We build drives to order for makers of aircraft ground equipment and defence equipment, and sell to them direct.
A customer needs a powered joint that stays put when the power goes: an electromechanical rotary actuator with a splined output.

Positions are seen facing the mounting face, from the output axis.

1. Deliver 27 N m continuously at 120 rpm and 55 N m in short peaks, turning endlessly. Carry 10 kg at the shaft's end.
2. Hold 55 N m without power, with at most 0.6° of lost motion.
3. Run from our remote controller: three motor phases at 28 V, 450 W continuous, 40 A peak; a separate 28 V, 1 A output that dies on a stop; inputs for a resolver and a thermistor. The host homes the output.
4. Work from −20 to 50 °C, in rain and dust (IP65). The host takes heat as a 300 × 300 × 12 mm aluminium plate would.
5. Stay within 180 mm wide, 160 high, 220 long and 5.5 kg.
6. Fit the host's 73 mm bore, 2.5 mm deep, and its four M6 screws on a 98 mm circle at 45° points, the lower left one moved 7.5° towards the bottom.
7. Drive an ANSI B92.1 hub: 36 teeth, 48/96 pitch, 30°. The shaft ends 18.5 mm ahead of the face, with an M5 thread 12 mm deep.
8. Take a size 32 MIL-DTL-5015 plug from ahead, 81.5 mm right and 11 below. The host stays clear there. Guard its outer side against knocks.
9. Report when seated. A host finger, 69 mm right and 60 above, ends 51.8 ± 0.2 mm behind the face and bears 25 N. A changeover contact goes to a blind-mate plug at the rear, 50.75 mm right and 79.25 above.
10. Let us inspect whatever holds the load, and the position sensor, without opening any gears.
11. We need 100 a year. This is a premium product: reliability comes before price.
12. We mill, turn, grind and assemble. Suppliers cast, mould, cut gears and sheet, wind springs, harden and coat metal, and make boards.

**Design reasoning**

## What the numbers ask for

At 27 N m and 120 rpm the output gives 27 × 12.57 = 339 W. The supply gives 450 W, so motor and gears together must be at least 75% efficient.

A 10 kg load at the shaft's tip weighs 98 N. The output bearings sit 8.5 mm apart between centres, the rear one 45.5 mm behind the tip. The front one therefore carries 98 × 45.5 / 8.5 = 525 N, about a fifth of the 2,600 N static rating of a deep-groove 61805 of the same size.

## Getting 27 N m into 220 mm

| Choice | Alternative | Why it loses |
|---|---|---|
| Motor with 25:1 gearing | Direct drive | A 74 mm stator with an 18 mm stack gives 1.2 N m; 27 N m needs a 405 mm stack |
| Planetary gears | Worm | Even at 75% efficiency it takes 452 W before the motor's own losses |
| Two stages of 5:1 | One stage of 25:1 | In a ring of 57.6 mm pitch diameter the sun would be 2.4 mm across |
| Brake on the rotor | Brake on the output | The same disc would need 3,400 N of spring force instead of 254 N |
| Output pins held at both ends | Overhung pins | Bending at peak torque rises from about 75 to 270 MPa |

The drive lies on one axis: gears in front, a frameless motor behind them, then brake and resolver. The stator sits straight in the housing, which saves a second motor case.

## Two stages in one ring

Both stages have an 18-tooth sun and three 27-tooth planets, module 0.8, in a common 72-tooth ring: 1 + 72/18 = 5. At 90% efficiency, 1.2 N m × 25 × 0.9 = 27 N m, and 2.45 N m gives 55 N m. The motor turns at 3,000 rpm.

At peak each output pin carries 55 / (3 × 0.018) = 1,020 N, so the output carrier is a cage milled into the shaft. Each input pin carries only about 215 N and may overhang. In torsion the shaft's weakest section, the 17.6 mm neck, sees 51 MPa.

The ring's reaction is 55 − 2.45 = 53 N m. It passes through the bearing cartridge and front plate to the host. Ring and cartridge are each held by six screws and two dowels. The ring touches neither housing nor bulkhead, so this path doesn't depend on a shrink fit.

## Holding without power

Six springs give 11.44 N/mm × 3.7 mm × 6 = 254 N. Two lined faces at friction 0.35 and an effective radius of 23 mm hold 4.1 N m, or 102 N m at the output. At friction 0.21 the brake still holds 61 N m. With the armature pulled in, the springs push 268 N. The hot coil should pull about 320 N, to be tested.

Lost motion from gears and needles is (0.065 + 0.02) / 18 rad = 0.27°, plus a fifth of that from the first stage: 0.33°. The brake disc turns 4.2° on its hexagon, which adds 0.17° at the output. The armature's 0.4 mm of play on its spacers can add another 0.03°.

## Heat, and the fits it loosens

With about 16 A to the motor and 0.5 A to the brake coil, some 125 W becomes heat. On the stated host the case should rise about 31 K.

Aluminium grows away from the steel stator by about 0.07 mm between 20 and 100 °C. The seat is therefore bored 0.1 mm small and the housing heated for assembly, which leaves 0.03 mm. A thermistor in the winding lets the controller trip at 130 °C.

## Rain, the plug and the finger

O-rings close the front, rear and back plates, the connector box and the round cover. Narrow gaskets lie under the side plate and the rear connector. A lip seal runs on a hardened nut, which can be replaced without the shaft. The side plate runs forward as an ear, to 81 mm ahead of the face, and guards the receptacle and the plug's coupling end. A 500 N knock on its tip pulls the two front screws with 500 × 51 / 21 = 1,214 N. Two M3 screws hold that, as even in soft A2-50 steel they yield only at 2 × 5.03 × 210 = 2,113 N.

The host's finger presses a plunger with 2.3 mm of stroke, and the switch trips after 1.4 mm. The finger gives 1.6 to 2.0 mm. At full stroke the spring pushes back with about 21 N. The switch has its own sealed room.

## Pieces for a hundred a year

At this volume casting tools don't pay, since every bore would still need machining. The metal pieces start from bar, plate, tube, sheet or wire.

| Pieces | Material | Process and what it asks |
|---|---|---|
| Housing, rear plate, connector box, side plate, switch bracket | 6061-T6 | Milled; the housing's gear and motor bores are cut from the rear in one set-up |
| Front plate | 7075-T6, nickel plated | Milled; strong threads for the cartridge screws |
| Cover sleeve, end lid, resolver mount | 6061-T6 | Turned |
| Back plate | 5052-H32 | Laser-cut |
| Output shaft, shaft nut | Stainless 420 | Turned, ground; shaft from tempered bar, its cage milled and spline hobbed; nut's seal track hardened |
| Bearing cartridge | 7075-T6 | Turned; seats and spigot in one chucking |
| Ring gear | 42CrMo4, tempered | Turned, broached; not hardened afterwards, so it stays round |
| Planets, output sun, rotor shaft | 16MnCr5 | Turned, hobbed, case-hardened; seats ground, flanks run in |
| Input carrier; input pins | 42CrMo4; 100Cr6 | Turned; pin holes jig ground, pins hardened and ground |
| Bulkhead, bearing shim, brake spacers | Stainless 303 | Turned; shim and spacers ground to measure |
| Rotor hub, brake hub, plunger | Stainless 420 | Turned; hubs broached, plunger hardened |
| Reaction plate; brake disc | Stainless 420; 304 | Laser-cut |
| Brake body, armature | S235, nickel plated | Turned; laser-cut and ground |
| Thrust washers; gaskets | Phosphor bronze; FKM | Laser-cut |
| Brake and plunger springs | Spring steel | Coiled |
| Filter board | FR4 | Etched |

Bought: motor parts, resolver, brake coil and linings, bearings, needle cages, output pins, seals, switch, connectors and fasteners.

## Wires that never cross a moving joint

The phases run from the receptacle through the side box to one clipped plug, away from the board. Brake, resolver and thermistor leads meet a filter board on the side plate. Its plugs have 13, 9, 3 and 2 poles, so none can be swapped. Brake and resolver leads run forward under the round cover and through a grommet. Each board lead has 60 mm of slack, so the side plate comes off with its board.

## Build and service

1. Shrink bulkhead and stator into the heated housing, then slide in the rotor from behind.
2. Fit plunger and switch, and close the rear.
3. Close the brake on the bench, slide it over its hub with the coil energised, and set the resolver.
4. Fit sleeve and lid.
5. Build the gearhead on the front plate, grease it, and slide it in whole.
6. Fit box and receptacle, plug in the leads, and close the side.

With three lid screws and the sleeve off, the resolver lies open. The brake is hidden under the resolver's mount. Before it comes off, the load must be propped or removed, since nothing else holds it. Both come off together after the tail nut, the resolver's rotor and three long screws, on lead slack freed from behind the side plate; the resolver's zero must then be set again.

## Check against the brief

1. Output: 27 and 55 N m at 120 rpm by calculation; to be tested. With its centre at the tip, the 10 kg load puts 525 N on the front bearing; further out it puts more. Endless turning: met, as no stop or lead limits the output.
2. Holding: met by calculation, 102 N m. Lost motion is 0.53° at nominal sizes, when new; to be measured. The 0.07° left isn't shown to cover tolerances and wear: 0.1 mm more play in the disc's hexagon adds 0.06°. They must be added up before release, and the hexagon cut closer if need be.
3. Supply: about 16 A × 28 V = 448 W for the motor, 33 A at peak and 0.5 A for the brake. The continuous margin is thin: the hot motor must reach 377 / 450 = 84% efficiency, which its maker has to confirm; to be tested.
4. Temperature and IP65: to be tested.
5. Size: met, 162 × 142.5 × 219.5 mm from the ear's tip to the lid. Mass: about 5.0 kg estimated; to be weighed.
6. Host screws: places met, four M6 on 98 mm, the lower left one moved 7.5° down. They pass 10 mm of front plate before the thread, so they must reach 19 to 24 mm behind the face; the buyer has to confirm their length. The pilot is 2 mm high and 72.97 ± 0.02 mm when plated, as one of the bore's full 73 mm could jam.
7. Spline and shaft end: met, with 36 teeth, 48/96 pitch, 30°, the tip 18.5 mm ahead and M5 12 mm deep.
8. Plug: position met; the host must clear the connector box, from 51.5 mm right. Guard only partly met. The unit takes 138.5 mm behind the face, which leaves 220 − 138.5 = 81.5 mm ahead, and the ear uses 81 mm of it. An ear that ended level with the receptacle, 25 mm sooner, would leave the plug's rear end bare. Whether 81 mm covers the plug has to be worked out from its drawing.
9. Seated signal: positions met. At its far limit the finger uses 2.0 mm of the 2.3 mm stroke, which leaves 0.3 mm for machining errors; with a stroke of only 2.0 mm it could meet a hard stop. The spring takes up to 21 N of the 25 N; seal friction and switch force are to be tested. So is the trip at the near limit, where the same errors have only 1.6 − 1.4 = 0.2 mm. If the summed tolerances exceed that, the switch must be made adjustable.
10. Inspection: met, as the gears stay closed; reaching the brake costs a new resolver zero.
11. Volume suits the processes; price not costed. Reliability isn't shown until an endurance test.
12. Shop: met, with gears, spline and broaching left to the gear cutter, and sheet, springs, hardening, coating and the board to other suppliers.

Trade-offs, of which the gears and the bearing seats stay open:

- The brake can load the gears to about twice their peak. The ring's joints hold about 95 N m by friction, so a full brake stop also leans on the dowels. A broken tooth would drop the load, so the teeth must be worked out and tested at 102 / 0.9 = 113 N m, as a load that drives the gears must overcome their friction too, and at more if the linings grip above 0.35; if they fail, they need more width, which takes length from the ear.
- In free air the duty falls to about 40%.
- The output has no sensor of its own.
- The cartridge's aluminium seats lose their 0.01 mm grip on the bearings after about 23 K of warming. At 50 + 31 = 81 °C the outer rings sit some 0.016 mm loose and can creep, so they must be bonded in, which isn't in the model yet.
- Replacing the brake or resolver means taking the plug shells off their leads, which don't pass the grommet.

The gears in the model that follows are still unproven at full brake torque, and its ear is still to be checked against the plug's drawing. Both hold up its release, as do the other open points above.

design.py (build123d, millimetres) builds the pieces and their assembly, and ends with product, the parts list, where each made piece names the folder of its shop programs. Its other words: bodies: what moves as one, the first standing still; joins: how the copies of a body hold; joints: a tree, each at 0 in the pose drawn; stops: copies that meet at the end of a range; couples: gears, screws, belts and cables; followers: pushed along until they touch; springs: their two ends; cables: drawn only; order: each copy with the way it comes from, and how far; show: about six seconds of the product at work; stands: false if it is held, hung or bolted down; mounted: what a wall, door or bench holds; planet: wheels on a carrier; yearly: how many are made in a year; spec: the ratings, loads, sizes and flows of such a product; drives: what moves each axis; tools: tool points with their payload. Part 1 of 3:

FILE: design.py
"""Rotary actuator with a splined output: brushless motor, two planetary stages, power-off brake and resolver."""
import math
from collections import namedtuple

from build123d import *


# Stations are distances behind the mounting face (y). Heights count from the output axis.
# Round pieces have their axis along z, and z is the station.

Tap = namedtuple("Tap", "d thread drill")  # size, depth of thread, depth of the core hole
PITCH = {2: 0.4, 2.5: 0.45, 3: 0.5, 4: 0.7, 5: 0.8, 6: 1.0}  # ISO metric coarse
CLEAR = {2: 2.4, 2.5: 2.9, 3: 3.4, 4: 4.5, 6: 6.6}
HEAD_BORE = {3: 6.2, 4: 7.6}
LEAD_IN = 0.5
EDGE = 0.3
SLIP, EASY = 0.03, 0.07  # off a spigot's diameter, and off that of a large one that slides a long way
TIGHT = 0.03  # on a diameter that is pressed in
SHRINK = 0.1  # off the motor seat, which is heated for the stator; 0.03 of it is left at 100 C
K5 = 0.01  # on a bearing journal, or off its seat
REAMED = 0.02  # under a pressed dowel or bush, over a sliding dowel
PIN_FIT = 0.015  # interference of a planet's pin
GLUE = 0.05  # off a bonded diameter
CORD, CORD_DEPTH, CORD_WIDTH = 1.5, 1.15, 2.15  # O-rings and their grooves


def polar(r, *angles, at=(0, 0)):
    return [(at[0] + r * math.cos(math.radians(a)), at[1] + r * math.sin(math.radians(a))) for a in angles]


def spaced(count, first=0):
    return [first + k * 360 / count for k in range(count)]


def grid(across, along):
    return [(a, b) for a in across for b in along]


def flipped(spots):
    """Places on a round piece, as they lie across the body."""
    return [(x, -y) for x, y in spots]


def box_corners(x0, x1, y0, y1, r=0):
    return [(x0, y0, r), (x1, y0, r), (x1, y1, r), (x0, y1, r)]


def grown(corners, by):
    """A rounded, counter-clockwise outline, moved outward."""
    moved = []
    for a, (x, y, r), b in zip(corners[-1:] + corners, corners, corners[1:] + corners[:1]):
        heading = math.atan2(y - a[1], x - a[0])
        turn = math.remainder(math.atan2(b[1] - y, b[0] - x) - heading, math.tau)
        moved.append((*polar(by / math.cos(turn / 2), math.degrees(heading + turn / 2) - 90, at=(x, y))[0], r + by * math.copysign(1, turn)))
    return moved


# Body and side box
AXIS_HEIGHT = 45.5
HALF, BOTTOM, CORNER, BLEND = 42.5, -AXIS_HEIGHT, 5, 6.5
ARM_X, ARM_TOP = 111.5, 19
PLATE, HOUSING_END, BODY_END = 10, 87.5, 97.5

# Mounting face
PILOT_D, PILOT_H, BEVEL = 73 - SLIP, 2, 2
FACE_GROOVE, FACE_GROOVE_DEPTH = (46.5, 52.5), 2
MOUNT_R, KEYING = 49, 7.5
MOUNT_HOLES = polar(MOUNT_R, 45, 135, 225 + KEYING, 315)
MOUNT_TAP = Tap(6, 14, 17)
FRONT_SCREWS = polar(43.3, 37, 127, 307) + polar(MOUNT_R, 222.5)
FRONT_SINK, FRONT_TAP = 3.1, Tap(3, 8, 10)  # depths
FRONT_RING, FRONT_DOWEL = 76, (56, -38)  # O-ring bore, and the dowel that clocks the plate

# Tower
TOWER_LEFT, TOWER_RIGHT, LEG_X, EAVE, TOWER_TOP = 20, 81.5, 71.5, 48, 96.5
TOWER_FRONT, TOWER_STEP, KNEE, KNEE_R, TOWER_BEVEL = 55, 68.5, 69, 8.5, 3.5
TAB_TOP, TAB_END, SEAM, BACK_TOP, BACK_T = 60.5, 92.5, 1, 97, 2.5
TAB_RIGHT, TAB_LOW, TAB_R = 35, 39, 12  # the rear plate leaves the whole switch room to the back plate
BACK_LOW = TAB_TOP + SEAM
TOWER_MID, SERVICE_Z = (TOWER_LEFT + TOWER_RIGHT) / 2, (BACK_LOW + BACK_TOP) / 2
TOWER_SCREW_X = (TOWER_LEFT + 3.5, TOWER_MID, TOWER_RIGHT - 3.5)
BACK_SCREWS = [*grid(TOWER_SCREW_X, (93,)), (TOWER_SCREW_X[2], 74), (66, 43.5), (40, 48), (TOWER_SCREW_X[0], 65.5)]  # 33 apart at most
TAB_SCREWS, TOWER_TAP = [((TOWER_LEFT + TAB_RIGHT) / 2, 55)], Tap(2.5, 8.5, 10)
SERVICE_W, SERVICE_H, SERVICE_L, POST_D, POST_L = 49.5, 19, 10, 5.5, 13
SERVICE_SEAT, SERVICE_TAIL, SERVICE_POLES = HOUSING_END + BACK_T, 6, 3
SERVICE_GASKET, SERVICE_RECESS, SERVICE_BAND, SERVICE_ROOM = 1, 0.8, 2, 0.5  # a narrow gasket in a groove of the connector's foot
SERVICE_WINDOW, SERVICE_SPAN = (28, 11), 37
SERVICE_SCREWS = grid((TOWER_MID - SERVICE_SPAN / 2, TOWER_MID + SERVICE_SPAN / 2), (SERVICE_Z,))

# Rooms and cable ways
POCKET_R, LIP_R = 5.5, 6.5
CORD_LAND = 0.9 + CORD_WIDTH / 2  # from the tower room's wall to the middle of its O-ring
ROOM_X, ROOM_Z, ROOM_FLOOR, ROOM_JOG = (28.5, 72.8), (70, 87.5), 72.5, (67, 71.5)
SWITCH_ROOM_X, SWITCH_ROOM_Z, SWITCH_FLOOR = (43, 75), (49.5, 69.5), 63
PORT_X, PORT_HALF, PORT_FLOOR = 26, 11, 72.5
BAY_FLOOR, BAY_Y, BAY_Z, BAY_R = 44, (18, 77), (-41, 14), 9
WINDOW_D, SPIGOT_D, SPIGOT_L, ARM_RING = 26, 29, 3, 46

# Connector box, side plate and receptacle (MIL-DTL-5015 shell 32, 2-18 UNS)
BOX_X, BOX_L, BOX_R, BOX_EDGE_R = 51.5, 30, 3.5, 1
CONNECTOR = ((BOX_X + ARM_X) / 2, -11)
BOX_BORE, BOX_FLOOR, FLANGE_RING = 48, 7.5, 51
BOX_SCREWS = polar(19, *spaced(4, 45), at=CONNECTOR)
LUG_T, LUG_REACH, LUG_H, LUG_ANGLE = 0.8, 6.5, 4.5, 135  # case ground
LOOP_R, LOOP_BEND, LOOP_ANGLES = 20, 5, (360, 345.5, 270, 195, 135, 78.5)  # its lead's way round the box
FLANGE, FLANGE_T, FLANGE_CORNER, SCREW_SQUARE = 57, 3.2, 5, 44.45
FLANGE_SCREWS = polar(SCREW_SQUARE / math.sqrt(2), *spaced(4, 45), at=CONNECTOR)
FLANGE_TAP, LOCK_WASHER = Tap(4, 9.5, 12), 0.8  # depths
BARREL_D, BARREL_END, SHELL_D, SHELL_END = 50.8, -56, 46, -18
CAP_D, CAP_RIM_D, CAP_START, CAP_END, CAP_WALL = 53, 56.5, -43.5, -59.5, 1
SIDE_T, EAR_ROOT, EAR_TIP = 8, -62.5, -81  # runs to the rear plate; with the lid's end, the tip sets the length of 219.5
SIDE_SCREWS = grid((-9, 14, 84), (13, -39.5))
SIDE_SINK, SIDE_TAP = 3.2, Tap(3, 8, 10)
SIDE_GROOVE, SIDE_GROOVE_DEPTH, SIDE_SEAL, SIDE_GASKET = (0.2, 3.4), 1.6, (0.8, 2.8), 2  # outside the bay

# Rear plate and round cover
REAR_SCREWS = polar(MOUNT_R, *spaced(4, 45))
REAR_ARM_SCREWS, REAR_DOWEL = grid((96,), (3, -29.5)), (96, -13)
REAR_SINK, REAR_TAP = 4.2, Tap(4, 7.3, 8.4)  # blind, so that none opens the bay
REAR_PILOT_D, REAR_PILOT_ID, REAR_PILOT_END, REAR_SEAT_END = 77.4, 74.4, 85.5, 85
KEYHOLE_HALF, KEYHOLE_R, KEYHOLE_ANGLE, KEYHOLE_LAND = 40.6, 32, 33, 2.6  # one O-ring runs round the pilot and the lead port
REAR_SPIGOT_D = REAR_PILOT_D - 2 * SLIP
WEB, BOSS_D, CHANNEL_X = 92.5, 30, 62
LEAD_ANGLES, LEAD_R, LEAD_SLOT_W, GROMMET_T = (-3.6, -6.8, -10, -13.2), 36.5, 5, 0.6  # three resolver pairs and the brake lead
LEAD_SLOT = polar(36, -4, -13)
COVER_D, LID_SEAM, LID_END = 2 * HALF, 135.5, 138.5
COVER_ID, RIM_ID, RIM_L, RIM_LAND, COVER_RING, COVER_PLAY = 82, 77.4, 4.5, 1.2, 79, 0.2
RIM_D, RIM_GROOVE_D = COVER_ID - 0.1, COVER_ID - 2 * CORD_DEPTH

# Output shaft; spline to ANSI B92.1, 36 teeth, 48/96 pitch, 30 degrees
SPLINE_TEETH, SPLINE_MODULE, SPLINE_ANGLE = 36, 25.4 / 48, 30
SPLINE_D, SPLINE_ROOT_D = SPLINE_MODULE * (SPLINE_TEETH + 1), SPLINE_MODULE * (SPLINE_TEETH - 2)
TIP, TIP_FACE_D, TIP_BEVEL = -18.5, 16, 1
TIP_TAP, TIP_SINK_D = Tap(5, 12, 15), 7.5  # depths
NECK_D, NECK_END, NUT_THREAD, NUT_PITCH, RELIEF_D, RELIEF_W = 17.6, 7, 22, 1, 20.4, 2
NUT_RING, NUT_GLAND_D = 20, 22.8  # an O-ring in the thread relief seals the nut on the shaft
NUT_D, NUT_MOUTH_D, NUT_LIP, NUT_RELIEF_D, NUT_RELIEF_W = 30, 20, 2.5, 22.4, 3.5
NUT_PILOT_L, NUT_PILOT_PLAY = 2, 0.02  # the nut centres on the bearing journal
SPANNER_HOLES, SPANNER_D, SPANNER_DEPTH = polar(13, 19, 199), 2, 2
SEAL_D, SEAL_AT, SEAL_W, SEAL_LIP_D = 38, 2, 4, 34

# Output bearings and cartridge
MAIN_BEARING = (25, 37, 7)  # 71805
MAIN_A, RIB_W, RIB_D, SHOULDER_D = 15, 1.5, 34, 28.5
RIB = MAIN_A + MAIN_BEARING[2]
MAIN_B = RIB + RIB_W
MAIN_END = MAIN_B + MAIN_BEARING[2]
GEARBOX_D, CARTRIDGE_D, CARTRIDGE_FLANGE_AT, CARTRIDGE_NOSE_D, CARTRIDGE_RECESS = 72, 59, 20.5, 41, 8
CARTRIDGE_AT = CARTRIDGE_RECESS + 0.2
# The ring's reaction, 53 N m at peak torque, goes ring - cartridge - front plate - host; each joint has six screws of class 12.9 (95 N m by friction) and two dowels
CARTRIDGE_SCREWS, CARTRIDGE_HEADS_AT, CARTRIDGE_TAP, CARTRIDGE_DOWELS = polar(24, *spaced(6)), 20, Tap(4, 7.1, 8.4), polar(25, 90, 270)
RING_BOLT_R, RING_TAP = 33, Tap(3, 8, 10)
RING_SCREWS, RING_DOWELS = polar(RING_BOLT_R, *spaced(6, 30)), polar(RING_BOLT_R, 0, 180)
DOWEL_D, DOWEL_L, DOWEL_REAM, DOWEL_DRILL = 3, 8, 4.5, 5.5

# Two planetary stages of 5:1
MODULE, SUN, PLANET, PLANETS, BACKLASH = 0.8, 18, 27, 3, 0.04
RING, RING_BACKLASH = SUN + 2 * PLANET, 0.01
STAGE = 1 + RING / SUN
ORBIT = MODULE * (SUN + PLANET) / 2
SUN_D, PLANET_D, RING_TIP_D = MODULE * (SUN + 2), MODULE * (PLANET + 2), 56.2
OUTPUT_PINS, INPUT_PINS = polar(ORBIT, *spaced(PLANETS)), polar(ORBIT, *spaced(PLANETS, 60))
PIN_D, NEEDLE_D, NEEDLE_PLAY, OUTPUT_FACE, INPUT_FACE = 6, 1.5, 0.02, 10, 8  # needle cages K 6 x 9 on pins to h5
PLANET_BORE = PIN_D + 2 * NEEDLE_D + NEEDLE_PLAY
WASHER, WASHER_D, WASHER_ID, END_PLAY, SUN_PLAY, RUNNING_GAP = 0.5, 12, 6.2, 0.1, 0.25, 0.4  # the suns' washers lie inside the planets' tips
CARRIER_D, FRONT_CHEEK, REAR_CHEEK, CAGE_BORE = 48, 3.8, 2.8, 17  # the output carrier is a cage that holds its pins at both ends
CAGE_WINDOW_W, CAGE_WINDOW_R, CAGE_WINDOW_FLOOR = 28, 3.5, 3
FLANGE_AT = MAIN_END + RUNNING_GAP
FLANGE_END = FLANGE_AT + FRONT_CHEEK
OUTPUT_PLANET_AT = FLANGE_END + WASHER + END_PLAY
CHEEK_AT = OUTPUT_PLANET_AT + OUTPUT_FACE + END_PLAY + WASHER
CAGE_END = CHEEK_AT + REAR_CHEEK
CARRIER_AT, CARRIER_T = CAGE_END + RUNNING_GAP, 4
CARRIER_END = CARRIER_AT + CARRIER_T
INPUT_PLANET_AT = CARRIER_END + WASHER + END_PLAY
PIN_STUB_D, PIN_HEAD_D, PIN_HEAD_T, PIN_HEAD_AT = 5, 11, 0.8, INPUT_PLANET_AT + INPUT_FACE + END_PLAY  # the input pins' heads keep their planets on
NOSE_D, SUN_NOSE_AT, STUB_D, ROTOR_NOSE_L = PIN_D - 0.05, FLANGE_END - 5, 15, 3
BUSH_D, BUSH_L = 8, 6
RING_AT, RING_FLANGE_END, RING_END = 27.5, 38.5, 62.5  # the ring hangs on the cartridge and touches neither housing nor bulkhead
RING_FLANGE_D, RING_BARREL_D, RING_SKIRT_ID = GEARBOX_D - 0.4, 68, 60

# Motor
STATOR_D, STATOR_BORE, STACK, END_TURN, SLOTS = 74, 42, 18, 4.3, 12
STACK_AT = HOUSING_END - STACK
ROTOR_D, ROTOR_BORE, POLES = 41, 32, 8
MOTOR_SEAT_D, BULKHEAD_AT = STATOR_D - SHRINK, RING_END + 0.5
FRONT_BEARING, REAR_BEARING = (12, 24, 6), (10, 22, 6)  # 6901-2RS C3, bonded in, which keeps the grease from motor and brake; 6900-2Z C3
FRONT_BEARING_AT, REAR_BEARING_AT = BULKHEAD_AT + 1, 88.5
WAVE_GAP, WAVE_STRIP = 1.6, 0.3  # the wave spring is 2.8 high when free: 50 N, and 34 to 66 N over the stack's tolerance
HUB_AT, BRAKE_HUB_AT = FRONT_BEARING_AT + FRONT_BEARING[2], REAR_BEARING_AT + REAR_BEARING[2]
HUB_RIM_AT = HUB_AT + RUNNING_GAP
BULKHEAD_WEB, BULKHEAD_LIP_D, BULKHEAD_RIM_ID, REAR_LIP_D, HUB_NOSE_D = BULKHEAD_AT + 1.6, 21, 70, 19, 17
KEY, KEY_L, KEY_DEPTH, KEYWAY_DEPTH, KEYS_AT = 3, 10, 1.8, 1.4, (79, 104)  # DIN 6885
TAIL_D, TAIL_PITCH, TAIL_END, CENTRE_D, STEP_GAP = 8, 0.75, 134, 3, 0.2

# Brake
BRAKE_D, BRAKE_R, REACTION_T, ARMATURE_T, BRAKE_PLATE_ID = 70, 31, 1.8, 3.8, 24
AIR_GAP = 0.2  # set by grinding the spacers to the lined disc
DISC_D, DISC_T, LINING_T, LINING_ID, HEX, HEX_PLAY = 55, 2, 1, 36, 17, 0.3
DISC_AT = BODY_END + REACTION_T + LINING_T
ARMATURE_AT = DISC_AT + DISC_T + LINING_T
MAGNET_AT = ARMATURE_AT + ARMATURE_T + AIR_GAP
MAGNET_L, MAGNET_ID, COIL, COIL_DEPTH, NOTCH_W, NOTCH_ANGLE = 13, 18, (32, 54), 9.5, 6, 15
SPACER_D, SPACER_PLAY, SPACER_SEAT_D, SPACER_SEAT = 6, 0.4, 6.1, 1.5
SPACER_AT = BODY_END + REACTION_T
SPACER_L = MAGNET_AT + SPACER_SEAT - SPACER_AT
BRAKE_ANGLES, SPACER_ANGLES = spaced(3, 90), spaced(6, 30)
BRAKE_SCREWS, BRAKE_SPRINGS, POSTS = polar(BRAKE_R, *BRAKE_ANGLES), polar(BRAKE_R, *spaced(6)), polar(BRAKE_R, *spaced(3, 30))
SPACERS, PACK_POCKET_D, PACK_POCKET = BRAKE_SCREWS + POSTS, 5.8, 3.3  # three screws close the brake on the bench; their heads clock it in the rear plate
BRAKE_SPRING = dict(wire=0.9, outer=5.5, active_coils=6, free_length=13.7, fitted_length=10)  # 254 N in all: 102 N m at the output; the hot coil pulls 320 N
SPRING_POCKET_D, SPRING_POCKET = 5.8, BRAKE_SPRING["fitted_length"] - AIR_GAP
SLEEVE_D, HEX_AT, HEX_END = 15.5, 98.5, 106

# Resolver
MOUNT_AT, MOUNT_T, MOUNT_BOSS_D, MOUNT_ID, POST_H = MAGNET_AT + MAGNET_L, 2.5, 50, 33, 12
SKIRT_AT, SKIRT_D, SKIRT_ID, REGISTER_D, REGISTER_L = BODY_END + 0.5, RIM_ID - SLIP, 73, BRAKE_D + 0.1, 3  # a cup, which centres in the rear plate's rim and centres the brake
GATE_W, GATE_FLOOR, GATE_ANGLE = 18, 33.5, 10  # for the leads
RESOLVER_D, RESOLVER_BORE, RESOLVER_AT, RESOLVER_END = 37, 20, 124, 129
CLAMPS, CLAMP_D, CLAMP_T, CLAMP_HEEL = polar(21.3, *BRAKE_ANGLES), 8, 1.2, 0.4
LID_FLOOR = MOUNT_AT + MOUNT_T + POST_H
SINK_D = 6.9  # for a head to ISO 10642 M3

# Interlock plunger and its switch
PLUNGER, PLUNGER_D, PLUNGER_TIP = (69, 60), 4, 50
STROKE, COLLAR_D, COLLAR_T, STEM_D, STEM_END = 2.3, 7, 1.5, 2.5, 74.3
PLUNGER_BUSH_D, PLUNGER_BUSH_L, PLUNGER_HOLE_D = 6, 4, 4.3
PLUNGER_CORD, PLUNGER_GLAND_D, PLUNGER_SEAT_L = 1, 5.7, 5.5  # a greased O-ring lies under the bush, squeezed 14%
BRACKET_X, BRACKET_Z, BRACKET_END, SHELF_X, SHELF_END = (45, 74), (52.5, 65), 74, 59.5, 84.5
SPRING_SEAT, SPRING_SEAT_D, STEM_HOLE_D = 72, 7.5, 2.7
BRACKET_SCREWS, BRACKET_TAP = grid((49, 56), (PLUNGER[1],)), Tap(3, 5.75, 6.5)
PLUNGER_SPRING = dict(wire=0.7, outer=6.5, active_coils=4, free_length=12, fitted_length=SPRING_SEAT - SWITCH_FLOOR - COLLAR_T)  # 14 to 21 N
SWITCH, SWITCH_AT, BUTTON_OUT, BUTTON_TRAVEL, BUTTON_OFFSET = (12.8, 6.5, 5.8), 77, 2, 1.8, 2.5
SHELF_TOP, SWITCH_X = PLUNGER[1] - SWITCH[2] / 2, PLUNGER[0] - BUTTON_OFFSET
SWITCH_SCREWS = grid((SWITCH_X - 3.25, SWITCH_X + 3.25), (SWITCH_AT + 5,))

# Terminal and filter board
BOARD, BOARD_T, BOARD_R, BOARD_HOLE_D = (56, 50), 1.6, 6, 2.7
BOARD_HOLES, BOARD_CENTRE = grid((-23, 23), (-20, 20)), (sum(BAY_Y) / 2, sum(BAY_Z) / 2)
STANDOFF_H, STANDOFF_TAP = 8, Tap(2.5, 4.8, 6)
BOARD_X = ARM_X - STANDOFF_H
STANDOFFS = [(BOARD_CENTRE[0] + u, BOARD_CENTRE[1] - v) for u, v in BOARD_HOLES]
SIGNAL_PITCH, SOCKET_T, SOCKET_H, SOCKET_WALL, SOCKET_DEPTH, SIGNAL_H = 2, 3.65, 6, 0.5, 4.5, 8  # Molex Micro-Latch
SOCKETS = {  # poles, place on the board, angle; no two have the same number of poles
    "Harness": (13, (-22, 0), 90), "Resolver": (9, (22, 0), 90), "Brake": (2, (17, 14.1), 90), "Thermistor": (3, (12, -21), 0)}

# The phases' plug and socket (MR60) lie under a clip on the floor of the bay
POWER_AT, POWER_W, POWER_T, POWER_PITCH, POWER_SOCKET_L, POWER_DEPTH, POWER_L = 61, 22, 8.4, 7, 14, 7, 24
CLIP_W, CLIP_T, CLIP_FOOT, CLIP_TAP = 8, 1.2, 10, Tap(3, 5.6, 6.5)
CLIP_REACH = (POWER_W + CLIP_T + CLIP_FOOT) / 2
CLIP_SCREW = (POWER_AT - POWER_SOCKET_L / 2, -CLIP_REACH)


def cut_corner(x, z, dx, dz):
    """The two ends of a body corner's flat, the one on the upright side first."""
    return [(x, z + dz * CORNER), (x + dx * CORNER, z)]


# Outlines, counter-clockwise: (across, up) or (across, up, corner radius)
LEFT_SIDE = [*cut_corner(-HALF, HALF, 1, -1)[::-1], *cut_corner(-HALF, BOTTOM, 1, 1), (ARM_X, BOTTOM), (ARM_X, ARM_TOP)]
PLATE_OUTLINE = [*LEFT_SIDE, (HALF, ARM_TOP, BLEND), *cut_corner(HALF, HALF, -1, -1)]
TOWER_OUTLINE = [*LEFT_SIDE, (LEG_X, ARM_TOP, BLEND), (LEG_X, EAVE, BLEND), (TOWER_RIGHT, EAVE), (TOWER_RIGHT, TOWER_TOP), (TOWER_LEFT, TOWER_TOP), (TOWER_LEFT, HALF, BLEND)]
REAR_OUTLINE = [*LEFT_SIDE, (LEG_X, ARM_TOP, BLEND), (LEG_X, TAB_LOW), (TAB_RIGHT, TAB_LOW, TAB_R), (TAB_RIGHT, TAB_TOP), (TOWER_LEFT, TAB_TOP), (TOWER_LEFT, HALF, BLEND)]
TOWER_PROFILE = [(TOWER_FRONT, ARM_TOP), (HOUSING_END, ARM_TOP), (HOUSING_END, TOWER_TOP), (TOWER_STEP, TOWER_TOP),
                 (TOWER_STEP, KNEE + TOWER_STEP - TOWER_FRONT, KNEE_R), (TOWER_FRONT, KNEE, KNEE_R)]
SWITCH_ROOM = box_corners(*SWITCH_ROOM_X, *SWITCH_ROOM_Z, POCKET_R)
TOWER_ROOM = [*SWITCH_ROOM[:2], (SWITCH_ROOM_X[1], ROOM_JOG[0], POCKET_R), (ROOM_X[1], ROOM_JOG[1], LIP_R), *box_corners(*ROOM_X, *ROOM_Z, POCKET_R)[2:],
              (ROOM_X[0], ROOM_Z[0], POCKET_R), (SWITCH_ROOM_X[0], ROOM_Z[0], LIP_R)]
CHANNEL = box_corners(PORT_X, CHANNEL_X, -PORT_HALF, PORT_HALF, POCKET_R)
BOX_OUTLINE = [(BOX_X, BOTTOM, BOX_R), (ARM_X, BOTTOM), (ARM_X, ARM_TOP), (BOX_X, ARM_TOP, BOX_R)]
EAR = EAR_ROOT - EAR_TIP
SIDE_OUTLINE = [(EAR_ROOT, BOTTOM), (BODY_END, BOTTOM), (BODY_END, ARM_TOP), (EAR_ROOT, ARM_TOP), (EAR_TIP, ARM_TOP - EAR), (EAR_TIP, BOTTOM + EAR)]
BACK_OUTLINE = [(TOWER_LEFT, BACK_LOW, 0.5), (TAB_RIGHT + SEAM, BACK_LOW, SEAM), (TAB_RIGHT + SEAM, TAB_LOW + SEAM, TAB_R - SEAM), (LEG_X, TAB_LOW + SEAM, 0.5),
                (LEG_X, EAVE, BLEND), (TOWER_RIGHT, EAVE, 0.5), (TOWER_RIGHT, BACK_TOP, 0.5), (TOWER_LEFT, BACK_TOP, 0.5)]
CAGE_WINDOW = box_corners(-CAGE_WINDOW_W / 2, CAGE_WINDOW_W / 2, FLANGE_END, CHEEK_AT, CAGE_WINDOW_R)


def bay_outline(grow=0):
    return box_corners(BAY_Y[0] - grow, BAY_Y[1] + grow, BAY_Z[0] - grow, BAY_Z[1] + grow, BAY_R + grow)


def service_window(w, h):
    return box_corners(TOWER_MID - w / 2, TOWER_MID + w / 2, SERVICE_Z - h / 2, SERVICE_Z + h / 2, 2)


def flange_outline():
    a, b = FLANGE / 2, FLANGE / 2 - FLANGE_CORNER
    return [(CONNECTOR[0] + x, CONNECTOR[1] + z) for x, z in ((a, -b), (a, b), (b, a), (-b, a), (-a, b), (-a, -b), (-b, -a), (b, -a))]


def keyhole():
    """The middle of the rear O-ring's groove."""
    (c, s), = polar(1, KEYHOLE_ANGLE)
    neck = PORT_HALF + KEYHOLE_LAND
    upper = [(CHANNEL_X + KEYHOLE_LAND, neck, POCKET_R + KEYHOLE_LAND), ((KEYHOLE_HALF - neck * s) / c, neck, LIP_R),
             (KEYHOLE_HALF * (1 - s) / c, KEYHOLE_HALF, KEYHOLE_R), (-KEYHOLE_HALF, KEYHOLE_HALF, KEYHOLE_R)]
    return upper + [(x, -z, r) for x, z, r in upper[::-1]]


def lead_gate():
    (c, s), = polar(1, GATE_ANGLE)
    return [(x * c - y * s, x * s + y * c, r) for x, y, r in box_corners(GATE_FLOOR, GATE_FLOOR + GATE_W, -GATE_W / 2, GATE_W / 2, POCKET_R)]


def face_groove(bore):
    """Inner and outer diameter of the groove for a face O-ring."""
    return bore - 0.4, bore - 0.4 + 2 * CORD_WIDTH


REAR_CORD, TOWER_CORD = keyhole(), grown(TOWER_ROOM, CORD_LAND)
SERVICE_OPENING = service_window(SERVICE_W - 7, SERVICE_H - 7)  # inside the gasket

# Turned sections: (diameter, station) or (diameter, station, chamfer); outsides and bores both run front to rear
SHAFT_SEAT_AT, JOURNAL_D = MAIN_A - NUT_PILOT_L, MAIN_BEARING[0] + K5
GLAND_AT, NUT_STEP, NUT_PILOT_D = SHAFT_SEAT_AT - RELIEF_W, SHAFT_SEAT_AT - STEP_GAP, JOURNAL_D + NUT_PILOT_PLAY
SHAFT_OUTSIDE = [(TIP_FACE_D, TIP), (SPLINE_D, TIP + TIP_BEVEL), (SPLINE_D, 0), (NECK_D, 0), (NECK_D, NECK_END), (NUT_THREAD, NECK_END, 0.6),
                 (NUT_THREAD, GLAND_AT), (RELIEF_D, GLAND_AT), (RELIEF_D, SHAFT_SEAT_AT), (JOURNAL_D, SHAFT_SEAT_AT, EDGE),
                 (JOURNAL_D, MAIN_END), (SHOULDER_D, MAIN_END), (SHOULDER_D, FLANGE_AT), (CARRIER_D, FLANGE_AT, EDGE), (CARRIER_D, CAGE_END, EDGE)]
NUT_OUTSIDE = [(NUT_D, 0, EDGE), (NUT_D, MAIN_A, (NUT_D - SHOULDER_D) / 2)]
NUT_BORE = [(NUT_MOUTH_D, 0), (NUT_MOUTH_D, NUT_LIP), (NUT_RELIEF_D, NUT_LIP), (NUT_RELIEF_D, NUT_LIP + NUT_RELIEF_W), (NUT_THREAD, NUT_LIP + NUT_RELIEF_W),
            (NUT_THREAD, GLAND_AT), (NUT_GLAND_D, GLAND_AT), (NUT_GLAND_D, NUT_STEP, 0.2), (NUT_PILOT_D, NUT_STEP), (NUT_PILOT_D, MAIN_A, EDGE)]
SHIM_OUTSIDE, SHIM_BORE = [(SHOULDER_D, 0), (SHOULDER_D, RIB_W)], [(MAIN_BEARING[0] + 0.1, 0), (MAIN_BEARING[0] + 0.1, RIB_W)]
CARTRIDGE_OUTSIDE = [(CARTRIDGE_NOSE_D - SLIP, CARTRIDGE_AT, EDGE), (CARTRIDGE_NOSE_D - SLIP, PLATE), (CARTRIDGE_D, PLATE, EDGE), (CARTRIDGE_D, CARTRIDGE_FLANGE_AT),
                     (GEARBOX_D - EASY, CARTRIDGE_FLANGE_AT, 0.2), (GEARBOX_D - EASY, RING_AT, EDGE), (RING_SKIRT_ID - SLIP, RING_AT), (RING_SKIRT_ID - SLIP, MAIN_END, LEAD_IN)]
MAIN_SEAT_D = MAIN_BEARING[1] - K5
CARTRIDGE_BORE = [(MAIN_SEAT_D, CARTRIDGE_AT, LEAD_IN), (MAIN_SEAT_D, RIB), (RIB_D, RIB), (RIB_D, MAIN_B), (MAIN_SEAT_D, MAIN_B), (MAIN_SEAT_D, MAIN_END, EDGE)]
RING_OUTSIDE = [(RING_FLANGE_D, RING_AT, 0.2), (RING_FLANGE_D, RING_FLANGE_END, LEAD_IN), (RING_BARREL_D, RING_FLANGE_END), (RING_BARREL_D, RING_END, LEAD_IN)]
RING_BORE = [(RING_SKIRT_ID, RING_AT, EDGE), (RING_SKIRT_ID, FLANGE_END - 2), (RING_TIP_D, FLANGE_END), (RING_TIP_D, RING_END, LEAD_IN)]
INPUT_PIN_OUTSIDE = [(PIN_STUB_D + PIN_FIT, CARRIER_AT, EDGE), (PIN_STUB_D + PIN_FIT, CARRIER_END), (PIN_D, CARRIER_END), (PIN_D, PIN_HEAD_AT),
                     (PIN_HEAD_D, PIN_HEAD_AT), (PIN_HEAD_D, PIN_HEAD_AT + PIN_HEAD_T, 0.2)]
SUN_AT, INPUT_SUN_AT = FLANGE_END + WASHER + SUN_PLAY, CARRIER_END + WASHER + SUN_PLAY
SUN_OUTSIDE = [(NOSE_D, SUN_NOSE_AT, LEAD_IN), (NOSE_D, SUN_AT), (SUN_D, SUN_AT, EDGE), (SUN_D, CARRIER_AT), (STUB_D + TIGHT, CARRIER_AT), (STUB_D + TIGHT, CARRIER_END, EDGE)]
SUN_RECESS_D, SUN_RECESS = 6.2, ROTOR_NOSE_L + 0.5
CARRIER_OUTSIDE = [(CARRIER_D, CARRIER_AT, EDGE), (CARRIER_D, CARRIER_END, EDGE)]
BULKHEAD_OUTSIDE, FRONT_SEAT_D = [(STATOR_D, BULKHEAD_AT, EDGE), (STATOR_D, STACK_AT)], FRONT_BEARING[1] + REAMED
BULKHEAD_BORE = [(BULKHEAD_LIP_D, BULKHEAD_AT), (BULKHEAD_LIP_D, FRONT_BEARING_AT), (FRONT_SEAT_D, FRONT_BEARING_AT), (FRONT_SEAT_D, STACK_AT, EDGE)]
HUB_SEAT_D, BRAKE_SEAT_D, TAIL_AT = FRONT_BEARING[0] - 0.02, REAR_BEARING[0] - 0.02, RESOLVER_AT - STEP_GAP
ROTOR_SHAFT_OUTSIDE = [(NOSE_D, CARRIER_END - ROTOR_NOSE_L, LEAD_IN), (NOSE_D, INPUT_SUN_AT), (SUN_D, INPUT_SUN_AT, EDGE), (SUN_D, FRONT_BEARING_AT),
                       (FRONT_BEARING[0] + K5, FRONT_BEARING_AT), (FRONT_BEARING[0] + K5, HUB_AT - STEP_GAP), (HUB_SEAT_D, HUB_AT - STEP_GAP), (HUB_SEAT_D, REAR_BEARING_AT - STEP_GAP, EDGE),
                       (REAR_BEARING[0] + K5, REAR_BEARING_AT - STEP_GAP), (REAR_BEARING[0] + K5, BRAKE_HUB_AT - STEP_GAP), (BRAKE_SEAT_D, BRAKE_HUB_AT - STEP_GAP), (BRAKE_SEAT_D, TAIL_AT, EDGE),
                       (TAIL_D, TAIL_AT), (TAIL_D, TAIL_END, LEAD_IN)]
HUB_OUTSIDE = [(HUB_NOSE_D, HUB_AT), (HUB_NOSE_D, HUB_RIM_AT), (ROTOR_BORE - GLUE, HUB_RIM_AT, LEAD_IN), (ROTOR_BORE - GLUE, HOUSING_END, LEAD_IN), (HUB_NOSE_D, HOUSING_END), (HUB_NOSE_D, REAR_BEARING_AT)]
HUB_BORE = [(FRONT_BEARING[0], HUB_AT, EDGE), (FRONT_BEARING[0], REAR_BEARING_AT, 0.2)]
HEX_BLANK_D = 19
BRAKE_HUB_OUTSIDE = [(SLEEVE_D, BRAKE_HUB_AT, LEAD_IN), (SLEEVE_D, HEX_AT), (HEX_BLANK_D, HEX_AT), (HEX_BLANK_D, HEX_END, LEAD_IN), (SLEEVE_D, HEX_END), (SLEEVE_D, RESOLVER_AT, EDGE)]
BRAKE_HUB_BORE = [(REAR_BEARING[0], BRAKE_HUB_AT, EDGE), (REAR_BEARING[0], RESOLVER_AT, EDGE)]
MAGNET_OUTSIDE, MAGNET_BORE = [(BRAKE_D, MAGNET_AT, EDGE), (BRAKE_D, MOUNT_AT, EDGE)], [(MAGNET_ID, MAGNET_AT), (MAGNET_ID, MOUNT_AT)]
SPACER_OUTSIDE, SPACER_BORE = [(SPACER_D, 0), (SPACER_D, SPACER_L)], [(3.2, 0), (3.2, SPACER_L)]
MOUNT_END = RESOLVER_END - CLAMP_HEEL
MOUNT_OUTSIDE = [(SKIRT_D, SKIRT_AT, LEAD_IN), (SKIRT_D, MOUNT_AT + MOUNT_T, EDGE), (MOUNT_BOSS_D, MOUNT_AT + MOUNT_T), (MOUNT_BOSS_D, MOUNT_END, EDGE)]
MOUNT_BORE = [(SKIRT_ID, SKIRT_AT, EDGE), (SKIRT_ID, MOUNT_AT - REGISTER_L), (REGISTER_D, MOUNT_AT - REGISTER_L, LEAD_IN), (REGISTER_D, MOUNT_AT),
              (MOUNT_ID, MOUNT_AT), (MOUNT_ID, RESOLVER_AT), (RESOLVER_D, RESOLVER_AT), (RESOLVER_D, MOUNT_END, EDGE)]
COVER_AT, COVER_END = BODY_END, LID_SEAM - COVER_PLAY
COVER_OUTSIDE, COVER_BORE = [(COVER_D, COVER_AT, 0.2), (COVER_D, COVER_END, 0.2)], [(COVER_ID, COVER_AT, LEAD_IN), (COVER_ID, COVER_END, LEAD_IN)]
LID_AT, LID_GROOVE = LID_SEAM - RIM_L, LID_SEAM - RIM_L + RIM_LAND
LID_OUTSIDE = [(RIM_D, LID_AT, LEAD_IN), (RIM_D, LID_GROOVE), (RIM_GROOVE_D, LID_GROOVE), (RIM_GROOVE_D, LID_GROOVE + CORD_WIDTH), (RIM_D, LID_GROOVE + CORD_WIDTH),
               (RIM_D, LID_SEAM), (COVER_D, LID_SEAM, 0.2), (COVER_D, LID_END, LEAD_IN)]
LID_BORE = [(RIM_ID, LID_AT), (RIM_ID, LID_FLOOR), (0, LID_FLOOR), (0, LID_END)]
RIM_END = BODY_END + RIM_L
RIM_GROOVE = RIM_END - RIM_LAND - CORD_WIDTH
PLUNGER_OUTSIDE = [(PLUNGER_D - SLIP, PLUNGER_TIP, EDGE), (PLUNGER_D - SLIP, SWITCH_FLOOR), (COLLAR_D, SWITCH_FLOOR), (COLLAR_D, SWITCH_FLOOR + COLLAR_T), (PLUNGER_D, SWITCH_FLOOR + COLLAR_T),
                   (PLUNGER_D, SPRING_SEAT - STROKE), (STEM_D, SPRING_SEAT - STROKE), (STEM_D, STEM_END, EDGE)]


def planet_section(face):
    return [(PLANET_D, 0, EDGE), (PLANET_D, face, EDGE)], [(PLANET_BORE, 0, EDGE), (PLANET_BORE, face, EDGE)]


def half_section(outside, bore=None):
    """The closed (radius, station) polygon of a turned piece, with its chamfers."""
    bore = bore or [(0, outside[0][1]), (0, outside[-1][1])]
    ring, points = [(p[0] / 2, *p[1:]) for p in [*outside, *bore[::-1]]], []
    for k, p in enumerate(ring):
        if len(p) == 2:
            points.append(p)
            continue
        for q in (ring[k - 1], ring[(k + 1) % len(ring)]):
            t = p[2] / math.dist(p[:2], q[:2])
            points.append((p[0] + (q[0] - p[0]) * t, p[1] + (q[1] - p[1]) * t))
    return [p for k, p in enumerate(points) if math.dist(p, points[k - 1]) > 1e-6]


def flank(teeth, root_d, tip_d, thin, module=MODULE, angle=20, steps=2):
    """(radius, half angle of the tooth) along an involute flank from root to tip; thin comes off the tooth's thickness."""
    pitch_r = module * teeth / 2
    base_r = pitch_r * math.cos(math.radians(angle))
    involute = lambda r: math.tan(math.acos(base_r / r)) - math.acos(base_r / r)
    start = max(base_r, root_d / 2)
    radii = [start + (tip_d / 2 - start) * k / steps for k in range(steps + 1)]
    points = [(r, math.degrees((math.pi * module / 2 - thin) / (2 * pitch_r) + involute(pitch_r) - involute(r))) for r in radii]
    return [(root_d / 2, points[0][1])] * (start > root_d / 2) + points


def root_of(teeth):
    return MODULE * (teeth - 2.5)


RING_FORM = dict(teeth=RING, root_d=RING_TIP_D - 0.2, tip_d=MODULE * (RING + 2.5), thin=-RING_BACKLASH)
STUB_FORM = dict(teeth=SUN, root_d=root_of(SUN) + 1, tip_d=STUB_D, thin=BACKLASH - 0.02)


# Sketch and feature helpers
def front(y):
    """Looks at the mounting face: x across, z up; depth runs to the rear."""
    return Plane.XZ.offset(-y)


def side(x):
    """Looks at the side plate: y across, z up."""
    return Plane.YZ.offset(x)


def level(z):
    return Plane.XY.offset(z)


def outline(plane, corners):
    with BuildSketch(plane) as sketch:
        with BuildLine():
            Polyline(*[c[:2] for c in corners], close=True)
        make_face()
        for c in corners:
            if len(c) > 2 and c[2]:
                fillet(sketch.vertices().sort_by_distance((*c[:2], 0))[0], c[2])
    return sketch.sketch


def circles(plane, spots, d, bore=0):
    with BuildSketch(plane) as sketch:
        with Locations(*spots):
            Circle(d / 2)
            if bore:
                Circle(bore / 2, mode=Mode.SUBTRACT)
    return sketch.sketch


def section(outside, bore=None):
    return outline(Plane.XZ, half_section(outside, bore))


def toothed(plane, teeth, root_d, tip_d, thin, module=MODULE, angle=20):
    form = flank(teeth, root_d, tip_d, thin, module, angle)
    with BuildSketch(plane) as sketch:
        with BuildLine():
            for a in spaced(teeth):
                up, down = ([polar(r, a + way * half)[0] for r, half in form] for way in (-1, 1))
                for points in (up, down):
                    ThreePointArc(*points[-3:])
                    if len(points) > 3:
                        Line(*points[:2])
                ThreePointArc(up[-1], polar(tip_d / 2, a)[0], down[-1])
                ThreePointArc(down[0], *polar(root_d / 2, a + 180 / teeth, a + 360 / teeth - form[0][1]))
        make_face()
    return sketch.sketch


def lead_slot(width):
    with BuildSketch(front(BODY_END)) as sketch:
        SlotCenterPoint(Vector(LEAD_SLOT[0]) / 2 + Vector(LEAD_SLOT[1]) / 2, LEAD_SLOT[0], width)
    return sketch.sketch


def sink(plane, spots, d, depth, bore=0):
    """Flat-bottomed holes or ring grooves, against the plane's normal; a negative depth runs with it."""
    extrude(circles(plane, spots, d, bore), depth, dir=-plane.z_dir, mode=Mode.SUBTRACT)


def pocket(plane, corners, depth):
    extrude(outline(plane, corners), depth, dir=-plane.z_dir, mode=Mode.SUBTRACT)


def pad(plane, corners, depth):
    extrude(outline(plane, corners), depth, dir=-plane.z_dir)


def channel(plane, corners, inner, outer, depth):
    """A groove between two offsets of an outline."""
    extrude(outline(plane, grown(corners, outer)) - outline(plane, grown(corners, inner)), depth, dir=-plane.z_dir, mode=Mode.SUBTRACT)


def boss(plane, spots, d, depth, bore=0):
    extrude(circles(plane, spots, d, bore), depth, dir=-plane.z_dir)


def tapped(plane, spots, tap, way=1):
    sink(plane, spots, tap.d, way * tap.thread)
    sink(plane, spots, tap.d - PITCH[tap.d], way * tap.drill)


def mouth(plane, spots, d, size, way=1):
    """The 45 degree lead-in of a bore."""
    with Locations(plane), Locations(*spots), Locations((0, 0, -way * size / 2)):
        Cone(*(d / 2, d / 2 + size)[::way], size, mode=Mode.SUBTRACT)


def dowel_holes(plane, spots, way=1, fit=REAMED):
    sink(plane, spots, DOWEL_D + fit, way * DOWEL_REAM)
    sink(plane, spots, DOWEL_D - 0.2, way * DOWEL_DRILL)


def cut_teeth(teeth, start, end, tip_d, root_d=None, module=MODULE, angle=20):
    gaps = circles(level(start), AXIS, tip_d + 2) - toothed(level(start), teeth, root_d or root_of(teeth), tip_d + 0.2, BACKLASH, module, angle)
    extrude(gaps, end - start, dir=(0, 0, 1), mode=Mode.SUBTRACT)


def keyway(start, end, bore):
    pocket(level(end), box_corners(0, bore / 2 + KEYWAY_DEPTH, -KEY / 2, KEY / 2), end - start)


def round_edges(part, plane, d):
    """The circles of diameter d that lie in the plane."""
    return part.edges().filter_by(GeomType.CIRCLE).filter_by(lambda e: abs(e.radius - d / 2) < 1e-3 and abs(plane.to_local_coords(e.arc_center).Z) < 1e-3)


AXIS = [(0, 0)]


# Shell
def make_housing():
    with BuildPart() as housing:
        pad(front(TOWER_FRONT), TOWER_OUTLINE, HOUSING_END - TOWER_FRONT)
        pocket(side(TOWER_RIGHT), [*TOWER_PROFILE[3:], (TOWER_FRONT, EAVE), (PLATE, EAVE), (PLATE, TOWER_TOP)], TOWER_RIGHT - TOWER_LEFT)
        pocket(level(TOWER_TOP), [(TOWER_RIGHT - TOWER_BEVEL, TOWER_FRONT), (TOWER_RIGHT, TOWER_FRONT), (TOWER_RIGHT, TOWER_FRONT + TOWER_BEVEL)], TOWER_TOP - EAVE)
        pad(front(PLATE), PLATE_OUTLINE, TOWER_FRONT - PLATE)
        # Gearbox and motor bores
        face, rear = front(PLATE), front(HOUSING_END)
        sink(face, AXIS, GEARBOX_D, BULKHEAD_AT - PLATE)
        sink(rear, AXIS, MOTOR_SEAT_D, BULKHEAD_AT - HOUSING_END)
        sink(rear, AXIS, REAR_PILOT_D, REAR_SEAT_END - HOUSING_END)
        mouth(face, AXIS, GEARBOX_D, LEAD_IN)
        mouth(front(REAR_SEAT_END), AXIS, MOTOR_SEAT_D, LEAD_IN, -1)
        # Board bay, lead port and the tower's rooms
        pocket(side(ARM_X), bay_outline(), ARM_X - BAY_FLOOR)
        pocket(rear, CHANNEL, PORT_FLOOR - HOUSING_END)
        pocket(rear, TOWER_ROOM, ROOM_FLOOR - HOUSING_END)
        pocket(rear, SWITCH_ROOM, SWITCH_FLOOR - HOUSING_END)
        sink(face, [CONNECTOR], WINDOW_D, BAY_Y[0] - PLATE)
        sink(front(TOWER_FRONT), [PLUNGER], PLUNGER_HOLE_D, SWITCH_FLOOR - TOWER_FRONT)
        sink(front(SWITCH_FLOOR), [PLUNGER], PLUNGER_BUSH_D - REAMED, -PLUNGER_BUSH_L)
        sink(front(SWITCH_FLOOR), [PLUNGER], PLUNGER_GLAND_D, -PLUNGER_SEAT_L)
        # O-ring grooves
        for spots, ring in ((AXIS, FRONT_RING), ([CONNECTOR], ARM_RING)):
            sink(face, spots, face_groove(ring)[1], CORD_DEPTH, bore=face_groove(ring)[0])
        for cord in (REAR_CORD, TOWER_CORD):
            channel(rear, cord, -CORD_WIDTH / 2, CORD_WIDTH / 2, -CORD_DEPTH)
        # Threads and dowels
        tapped(face, MOUNT_HOLES, MOUNT_TAP)
        tapped(face, FRONT_SCREWS, FRONT_TAP)
        sink(face, BOX_SCREWS, 4, BAY_Y[0] - PLATE)
        tapped(rear, REAR_SCREWS + REAR_ARM_SCREWS, REAR_TAP, -1)
        tapped(rear, BACK_SCREWS + TAB_SCREWS, TOWER_TAP, -1)
        tapped(front(SWITCH_FLOOR), BRACKET_SCREWS, BRACKET_TAP, -1)
        tapped(side(ARM_X), [s for s in SIDE_SCREWS if s[0] > PLATE], SIDE_TAP)
        tapped(side(BAY_FLOOR), [CLIP_SCREW], CLIP_TAP)
        dowel_holes(face, [FRONT_DOWEL], 1, -REAMED)
        dowel_holes(rear, [REAR_DOWEL], -1, -REAMED)
    return housing.part


def make_front_plate():
    with BuildPart() as plate:
        face, back, pilot = front(0), front(PLATE), front(-PILOT_H)
        pad(face, PLATE_OUTLINE, PLATE)
        # Bevels along the top, the bottom and the left edge
        pocket(side(ARM_X), [(0, HALF - BEVEL), (BEVEL, HALF), (0, HALF)], ARM_X + HALF)
        pocket(side(ARM_X), [(0, BOTTOM), (BEVEL, BOTTOM), (0, BOTTOM + BEVEL)], ARM_X + HALF)
        pocket(level(HALF), [(-HALF, 0), (BEVEL - HALF, 0), (-HALF, BEVEL)], HALF - BOTTOM)
        boss(pilot, AXIS, PILOT_D, PILOT_H)
        sink(pilot, AXIS, FACE_GROOVE[1], FACE_GROOVE_DEPTH, bore=FACE_GROOVE[0])
        chamfer([edge for d in (PILOT_D, *FACE_GROOVE) for edge in round_edges(plate, pilot, d)], EDGE)
        # Seal seat, and the recess that centres the cartridge
        sink(pilot, AXIS, SEAL_LIP_D, PLATE + PILOT_H)
        sink(pilot, AXIS, SEAL_D, PILOT_H + SEAL_AT + SEAL_W)
        mouth(pilot, AXIS, SEAL_D, EDGE)
        sink(back, AXIS, CARTRIDGE_NOSE_D, CARTRIDGE_RECESS - PLATE)
        mouth(back, AXIS, CARTRIDGE_NOSE_D, EDGE, -1)
        tapped(back, CARTRIDGE_SCREWS, CARTRIDGE_TAP, -1)
        dowel_holes(back, CARTRIDGE_DOWELS, -1, -REAMED)
        dowel_holes(back, [FRONT_DOWEL], -1)
        # Holes
        sink(face, MOUNT_HOLES, CLEAR[6], PLATE)
        mouth(face, MOUNT_HOLES, CLEAR[6], EDGE)
        sink(face, FRONT_SCREWS, CLEAR[3], PLATE)
        sink(face, FRONT_SCREWS, HEAD_BORE[3], FRONT_SINK)
        sink(face, [CONNECTOR], SPIGOT_D, PLATE)
        sink(face, BOX_SCREWS, CLEAR[4], PLATE)
    return plate.part

def make_rear_plate():
    with BuildPart() as plate:
        face, back = front(HOUSING_END), front(BODY_END)
        pad(face, REAR_OUTLINE, TAB_END - HOUSING_END)
        pad(face, PLATE_OUTLINE, BODY_END - HOUSING_END)
        # Pilot into the housing, and rim for the cover with its O-ring groove
        boss(front(REAR_PILOT_END), AXIS, REAR_SPIGOT_D, HOUSING_END - REAR_PILOT_END)
        chamfer(round_edges(plate, front(REAR_PILOT_END), REAR_SPIGOT_D), LEAD_IN)
        boss(back, AXIS, RIM_D, RIM_L, bore=RIM_ID)
        chamfer(round_edges(plate, front(RIM_END), RIM_D), LEAD_IN)
        mouth(front(RIM_END), AXIS, RIM_ID, EDGE, -1)
        sink(front(RIM_GROOVE), AXIS, COVER_ID, CORD_WIDTH, bore=RIM_GROOVE_D)
        # Room for the end turns and their leads
        sink(front(REAR_PILOT_END), AXIS, REAR_PILOT_ID, WEB - REAR_PILOT_END)
        pocket(front(REAR_PILOT_END), CHANNEL, WEB - REAR_PILOT_END)
        extrude(lead_slot(LEAD_SLOT_W), BODY_END - WEB, dir=(0, -1, 0), mode=Mode.SUBTRACT)
        # Bearing boss
        seat = front(REAR_BEARING_AT - LEAD_IN)
        boss(seat, AXIS, BOSS_D, WEB - REAR_BEARING_AT + LEAD_IN)
        sink(seat, AXIS, REAR_BEARING[1], BRAKE_HUB_AT + WAVE_GAP - REAR_BEARING_AT + LEAD_IN)
        mouth(seat, AXIS, REAR_BEARING[1], LEAD_IN)
        sink(back, AXIS, REAR_LIP_D, WEB - BODY_END)
        # Holes
        sink(back, flipped(BRAKE_SCREWS), 3, WEB - BODY_END)
        sink(back, flipped(POSTS), PACK_POCKET_D, -PACK_POCKET)
        sink(face, REAR_SCREWS + REAR_ARM_SCREWS, CLEAR[4], BODY_END - HOUSING_END)
        sink(back, REAR_SCREWS + REAR_ARM_SCREWS, HEAD_BORE[4], -REAR_SINK)
        sink(face, TAB_SCREWS, CLEAR[2.5], TAB_END - HOUSING_END)
        dowel_holes(face, [REAR_DOWEL])
    return plate.part


def make_connector_box():
    with BuildPart() as box:
        face, back = front(-BOX_L), front(0)
        pad(face, BOX_OUTLINE, BOX_L)
        fillet(box.faces().sort_by(Axis.Y)[0].edges().filter_by(lambda e: e.center().X < ARM_X - BOX_EDGE_R), BOX_EDGE_R)
        boss(back, [CONNECTOR], SPIGOT_D - 0.1, SPIGOT_L)
        chamfer(round_edges(box, front(SPIGOT_L), SPIGOT_D - 0.1), LEAD_IN)
        sink(face, [CONNECTOR], BOX_BORE, BOX_L - BOX_FLOOR)
        sink(face, [CONNECTOR], WINDOW_D, BOX_L + SPIGOT_L)
        sink(back, [CONNECTOR], face_groove(ARM_RING)[1], -CORD_DEPTH, bore=face_groove(ARM_RING)[0])
        sink(face, [CONNECTOR], face_groove(FLANGE_RING)[1], CORD_DEPTH, bore=face_groove(FLANGE_RING)[0])
        sink(back, BOX_SCREWS, CLEAR[4], -BOX_FLOOR)
        tapped(face, FLANGE_SCREWS, FLANGE_TAP)
        tapped(side(ARM_X), [s for s in SIDE_SCREWS if s[0] < 0], SIDE_TAP)
    return box.part


def make_side_plate():
    with BuildPart() as plate:
        outer = side(ARM_X + SIDE_T)
        pad(outer, SIDE_OUTLINE, SIDE_T)
        groove = outline(side(ARM_X), bay_outline(SIDE_GROOVE[1])) - outline(side(ARM_X), bay_outline(SIDE_GROOVE[0]))
        extrude(groove, SIDE_GROOVE_DEPTH, dir=(1, 0, 0), mode=Mode.SUBTRACT)
        sink(outer, SIDE_SCREWS, CLEAR[3], SIDE_T)
        sink(outer, SIDE_SCREWS, HEAD_BORE[3], SIDE_SINK)
        tapped(side(ARM_X), STANDOFFS, STANDOFF_TAP, -1)
    return plate.part


def make_back_plate():
    with BuildPart() as plate:
        pad(level(BACK_T), BACK_OUTLINE, BACK_T)
        pocket(level(BACK_T), service_window(*SERVICE_WINDOW), BACK_T)
        sink(level(BACK_T), BACK_SCREWS + SERVICE_SCREWS, CLEAR[2.5], BACK_T)
    return plate.part


def make_cover_sleeve():
    with BuildPart() as sleeve:
        revolve(section(COVER_OUTSIDE, COVER_BORE), Axis.Z)
    return sleeve.part


def make_end_lid():
    with BuildPart() as lid:
        revolve(section(LID_OUTSIDE, LID_BORE), Axis.Z)
        with Locations(level(LID_END)), Locations(*POSTS):
            CounterSinkHole(CLEAR[3] / 2, SINK_D / 2, LID_END - LID_FLOOR, 90)
    return lid.part


def make_side_gasket():
    with BuildPart() as gasket:
        pad(level(SIDE_GASKET), bay_outline(SIDE_SEAL[1]), SIDE_GASKET)
        pocket(level(SIDE_GASKET), bay_outline(SIDE_SEAL[0]), SIDE_GASKET)
    return gasket.part


def make_service_gasket():
    with BuildPart() as gasket:
        pad(level(SERVICE_GASKET), grown(SERVICE_OPENING, SERVICE_BAND), SERVICE_GASKET)
        pocket(level(SERVICE_GASKET), SERVICE_OPENING, SERVICE_GASKET)
    return gasket.part


# Output stage
def make_output_shaft():  # from quenched and tempered bar, 600 MPa yield; a pin's seat sees 440 MPa from the fit and 70 from a brake stop
    with BuildPart() as shaft:
        revolve(section(SHAFT_OUTSIDE), Axis.Z)
        cut_teeth(SPLINE_TEETH, TIP, 0, SPLINE_D, SPLINE_ROOT_D, SPLINE_MODULE, SPLINE_ANGLE)
        tapped(level(TIP), AXIS, TIP_TAP, -1)
        mouth(level(TIP), AXIS, TIP_TAP.d, (TIP_SINK_D - TIP_TAP.d) / 2, -1)
        sink(level(CAGE_END), AXIS, CAGE_BORE, CAGE_END - FLANGE_END)
        for a in spaced(PLANETS):
            extrude(outline(side(CAGE_WINDOW_FLOOR), CAGE_WINDOW).rotate(Axis.Z, a), CARRIER_D / 2, dir=(*polar(1, a)[0], 0), mode=Mode.SUBTRACT)
        sink(level(CAGE_END), OUTPUT_PINS, PIN_D - PIN_FIT, CAGE_END - FLANGE_AT)
        sink(level(FLANGE_END), AXIS, BUSH_D - REAMED, BUSH_L + 0.5)
        sink(level(FLANGE_END), AXIS, BUSH_D - 0.2, BUSH_L + 1.5)
    return shaft.part


def make_shaft_nut():  # the seal's track is hardened to 50 HRC and plunge ground
    with BuildPart() as nut:
        revolve(section(NUT_OUTSIDE, NUT_BORE), Axis.Z)
        sink(level(0), SPANNER_HOLES, SPANNER_D, -SPANNER_DEPTH)
    return nut.part


def make_bearing_shim():
    with BuildPart() as shim:
        revolve(section(SHIM_OUTSIDE, SHIM_BORE), Axis.Z)
    return shim.part


def make_bearing_cartridge():
    with BuildPart() as cartridge:
        revolve(section(CARTRIDGE_OUTSIDE, CARTRIDGE_BORE), Axis.Z)
        sink(level(MAIN_END), CARTRIDGE_SCREWS, CLEAR[4], MAIN_END - PLATE)
        sink(level(MAIN_END), CARTRIDGE_SCREWS, HEAD_BORE[4], MAIN_END - CARTRIDGE_HEADS_AT)
        sink(level(RING_AT), RING_SCREWS, CLEAR[3], RING_AT - CARTRIDGE_FLANGE_AT)
        sink(level(RING_AT), RING_DOWELS, DOWEL_D + REAMED, RING_AT - CARTRIDGE_FLANGE_AT)
        dowel_holes(level(PLATE), CARTRIDGE_DOWELS, -1)
    return cartridge.part
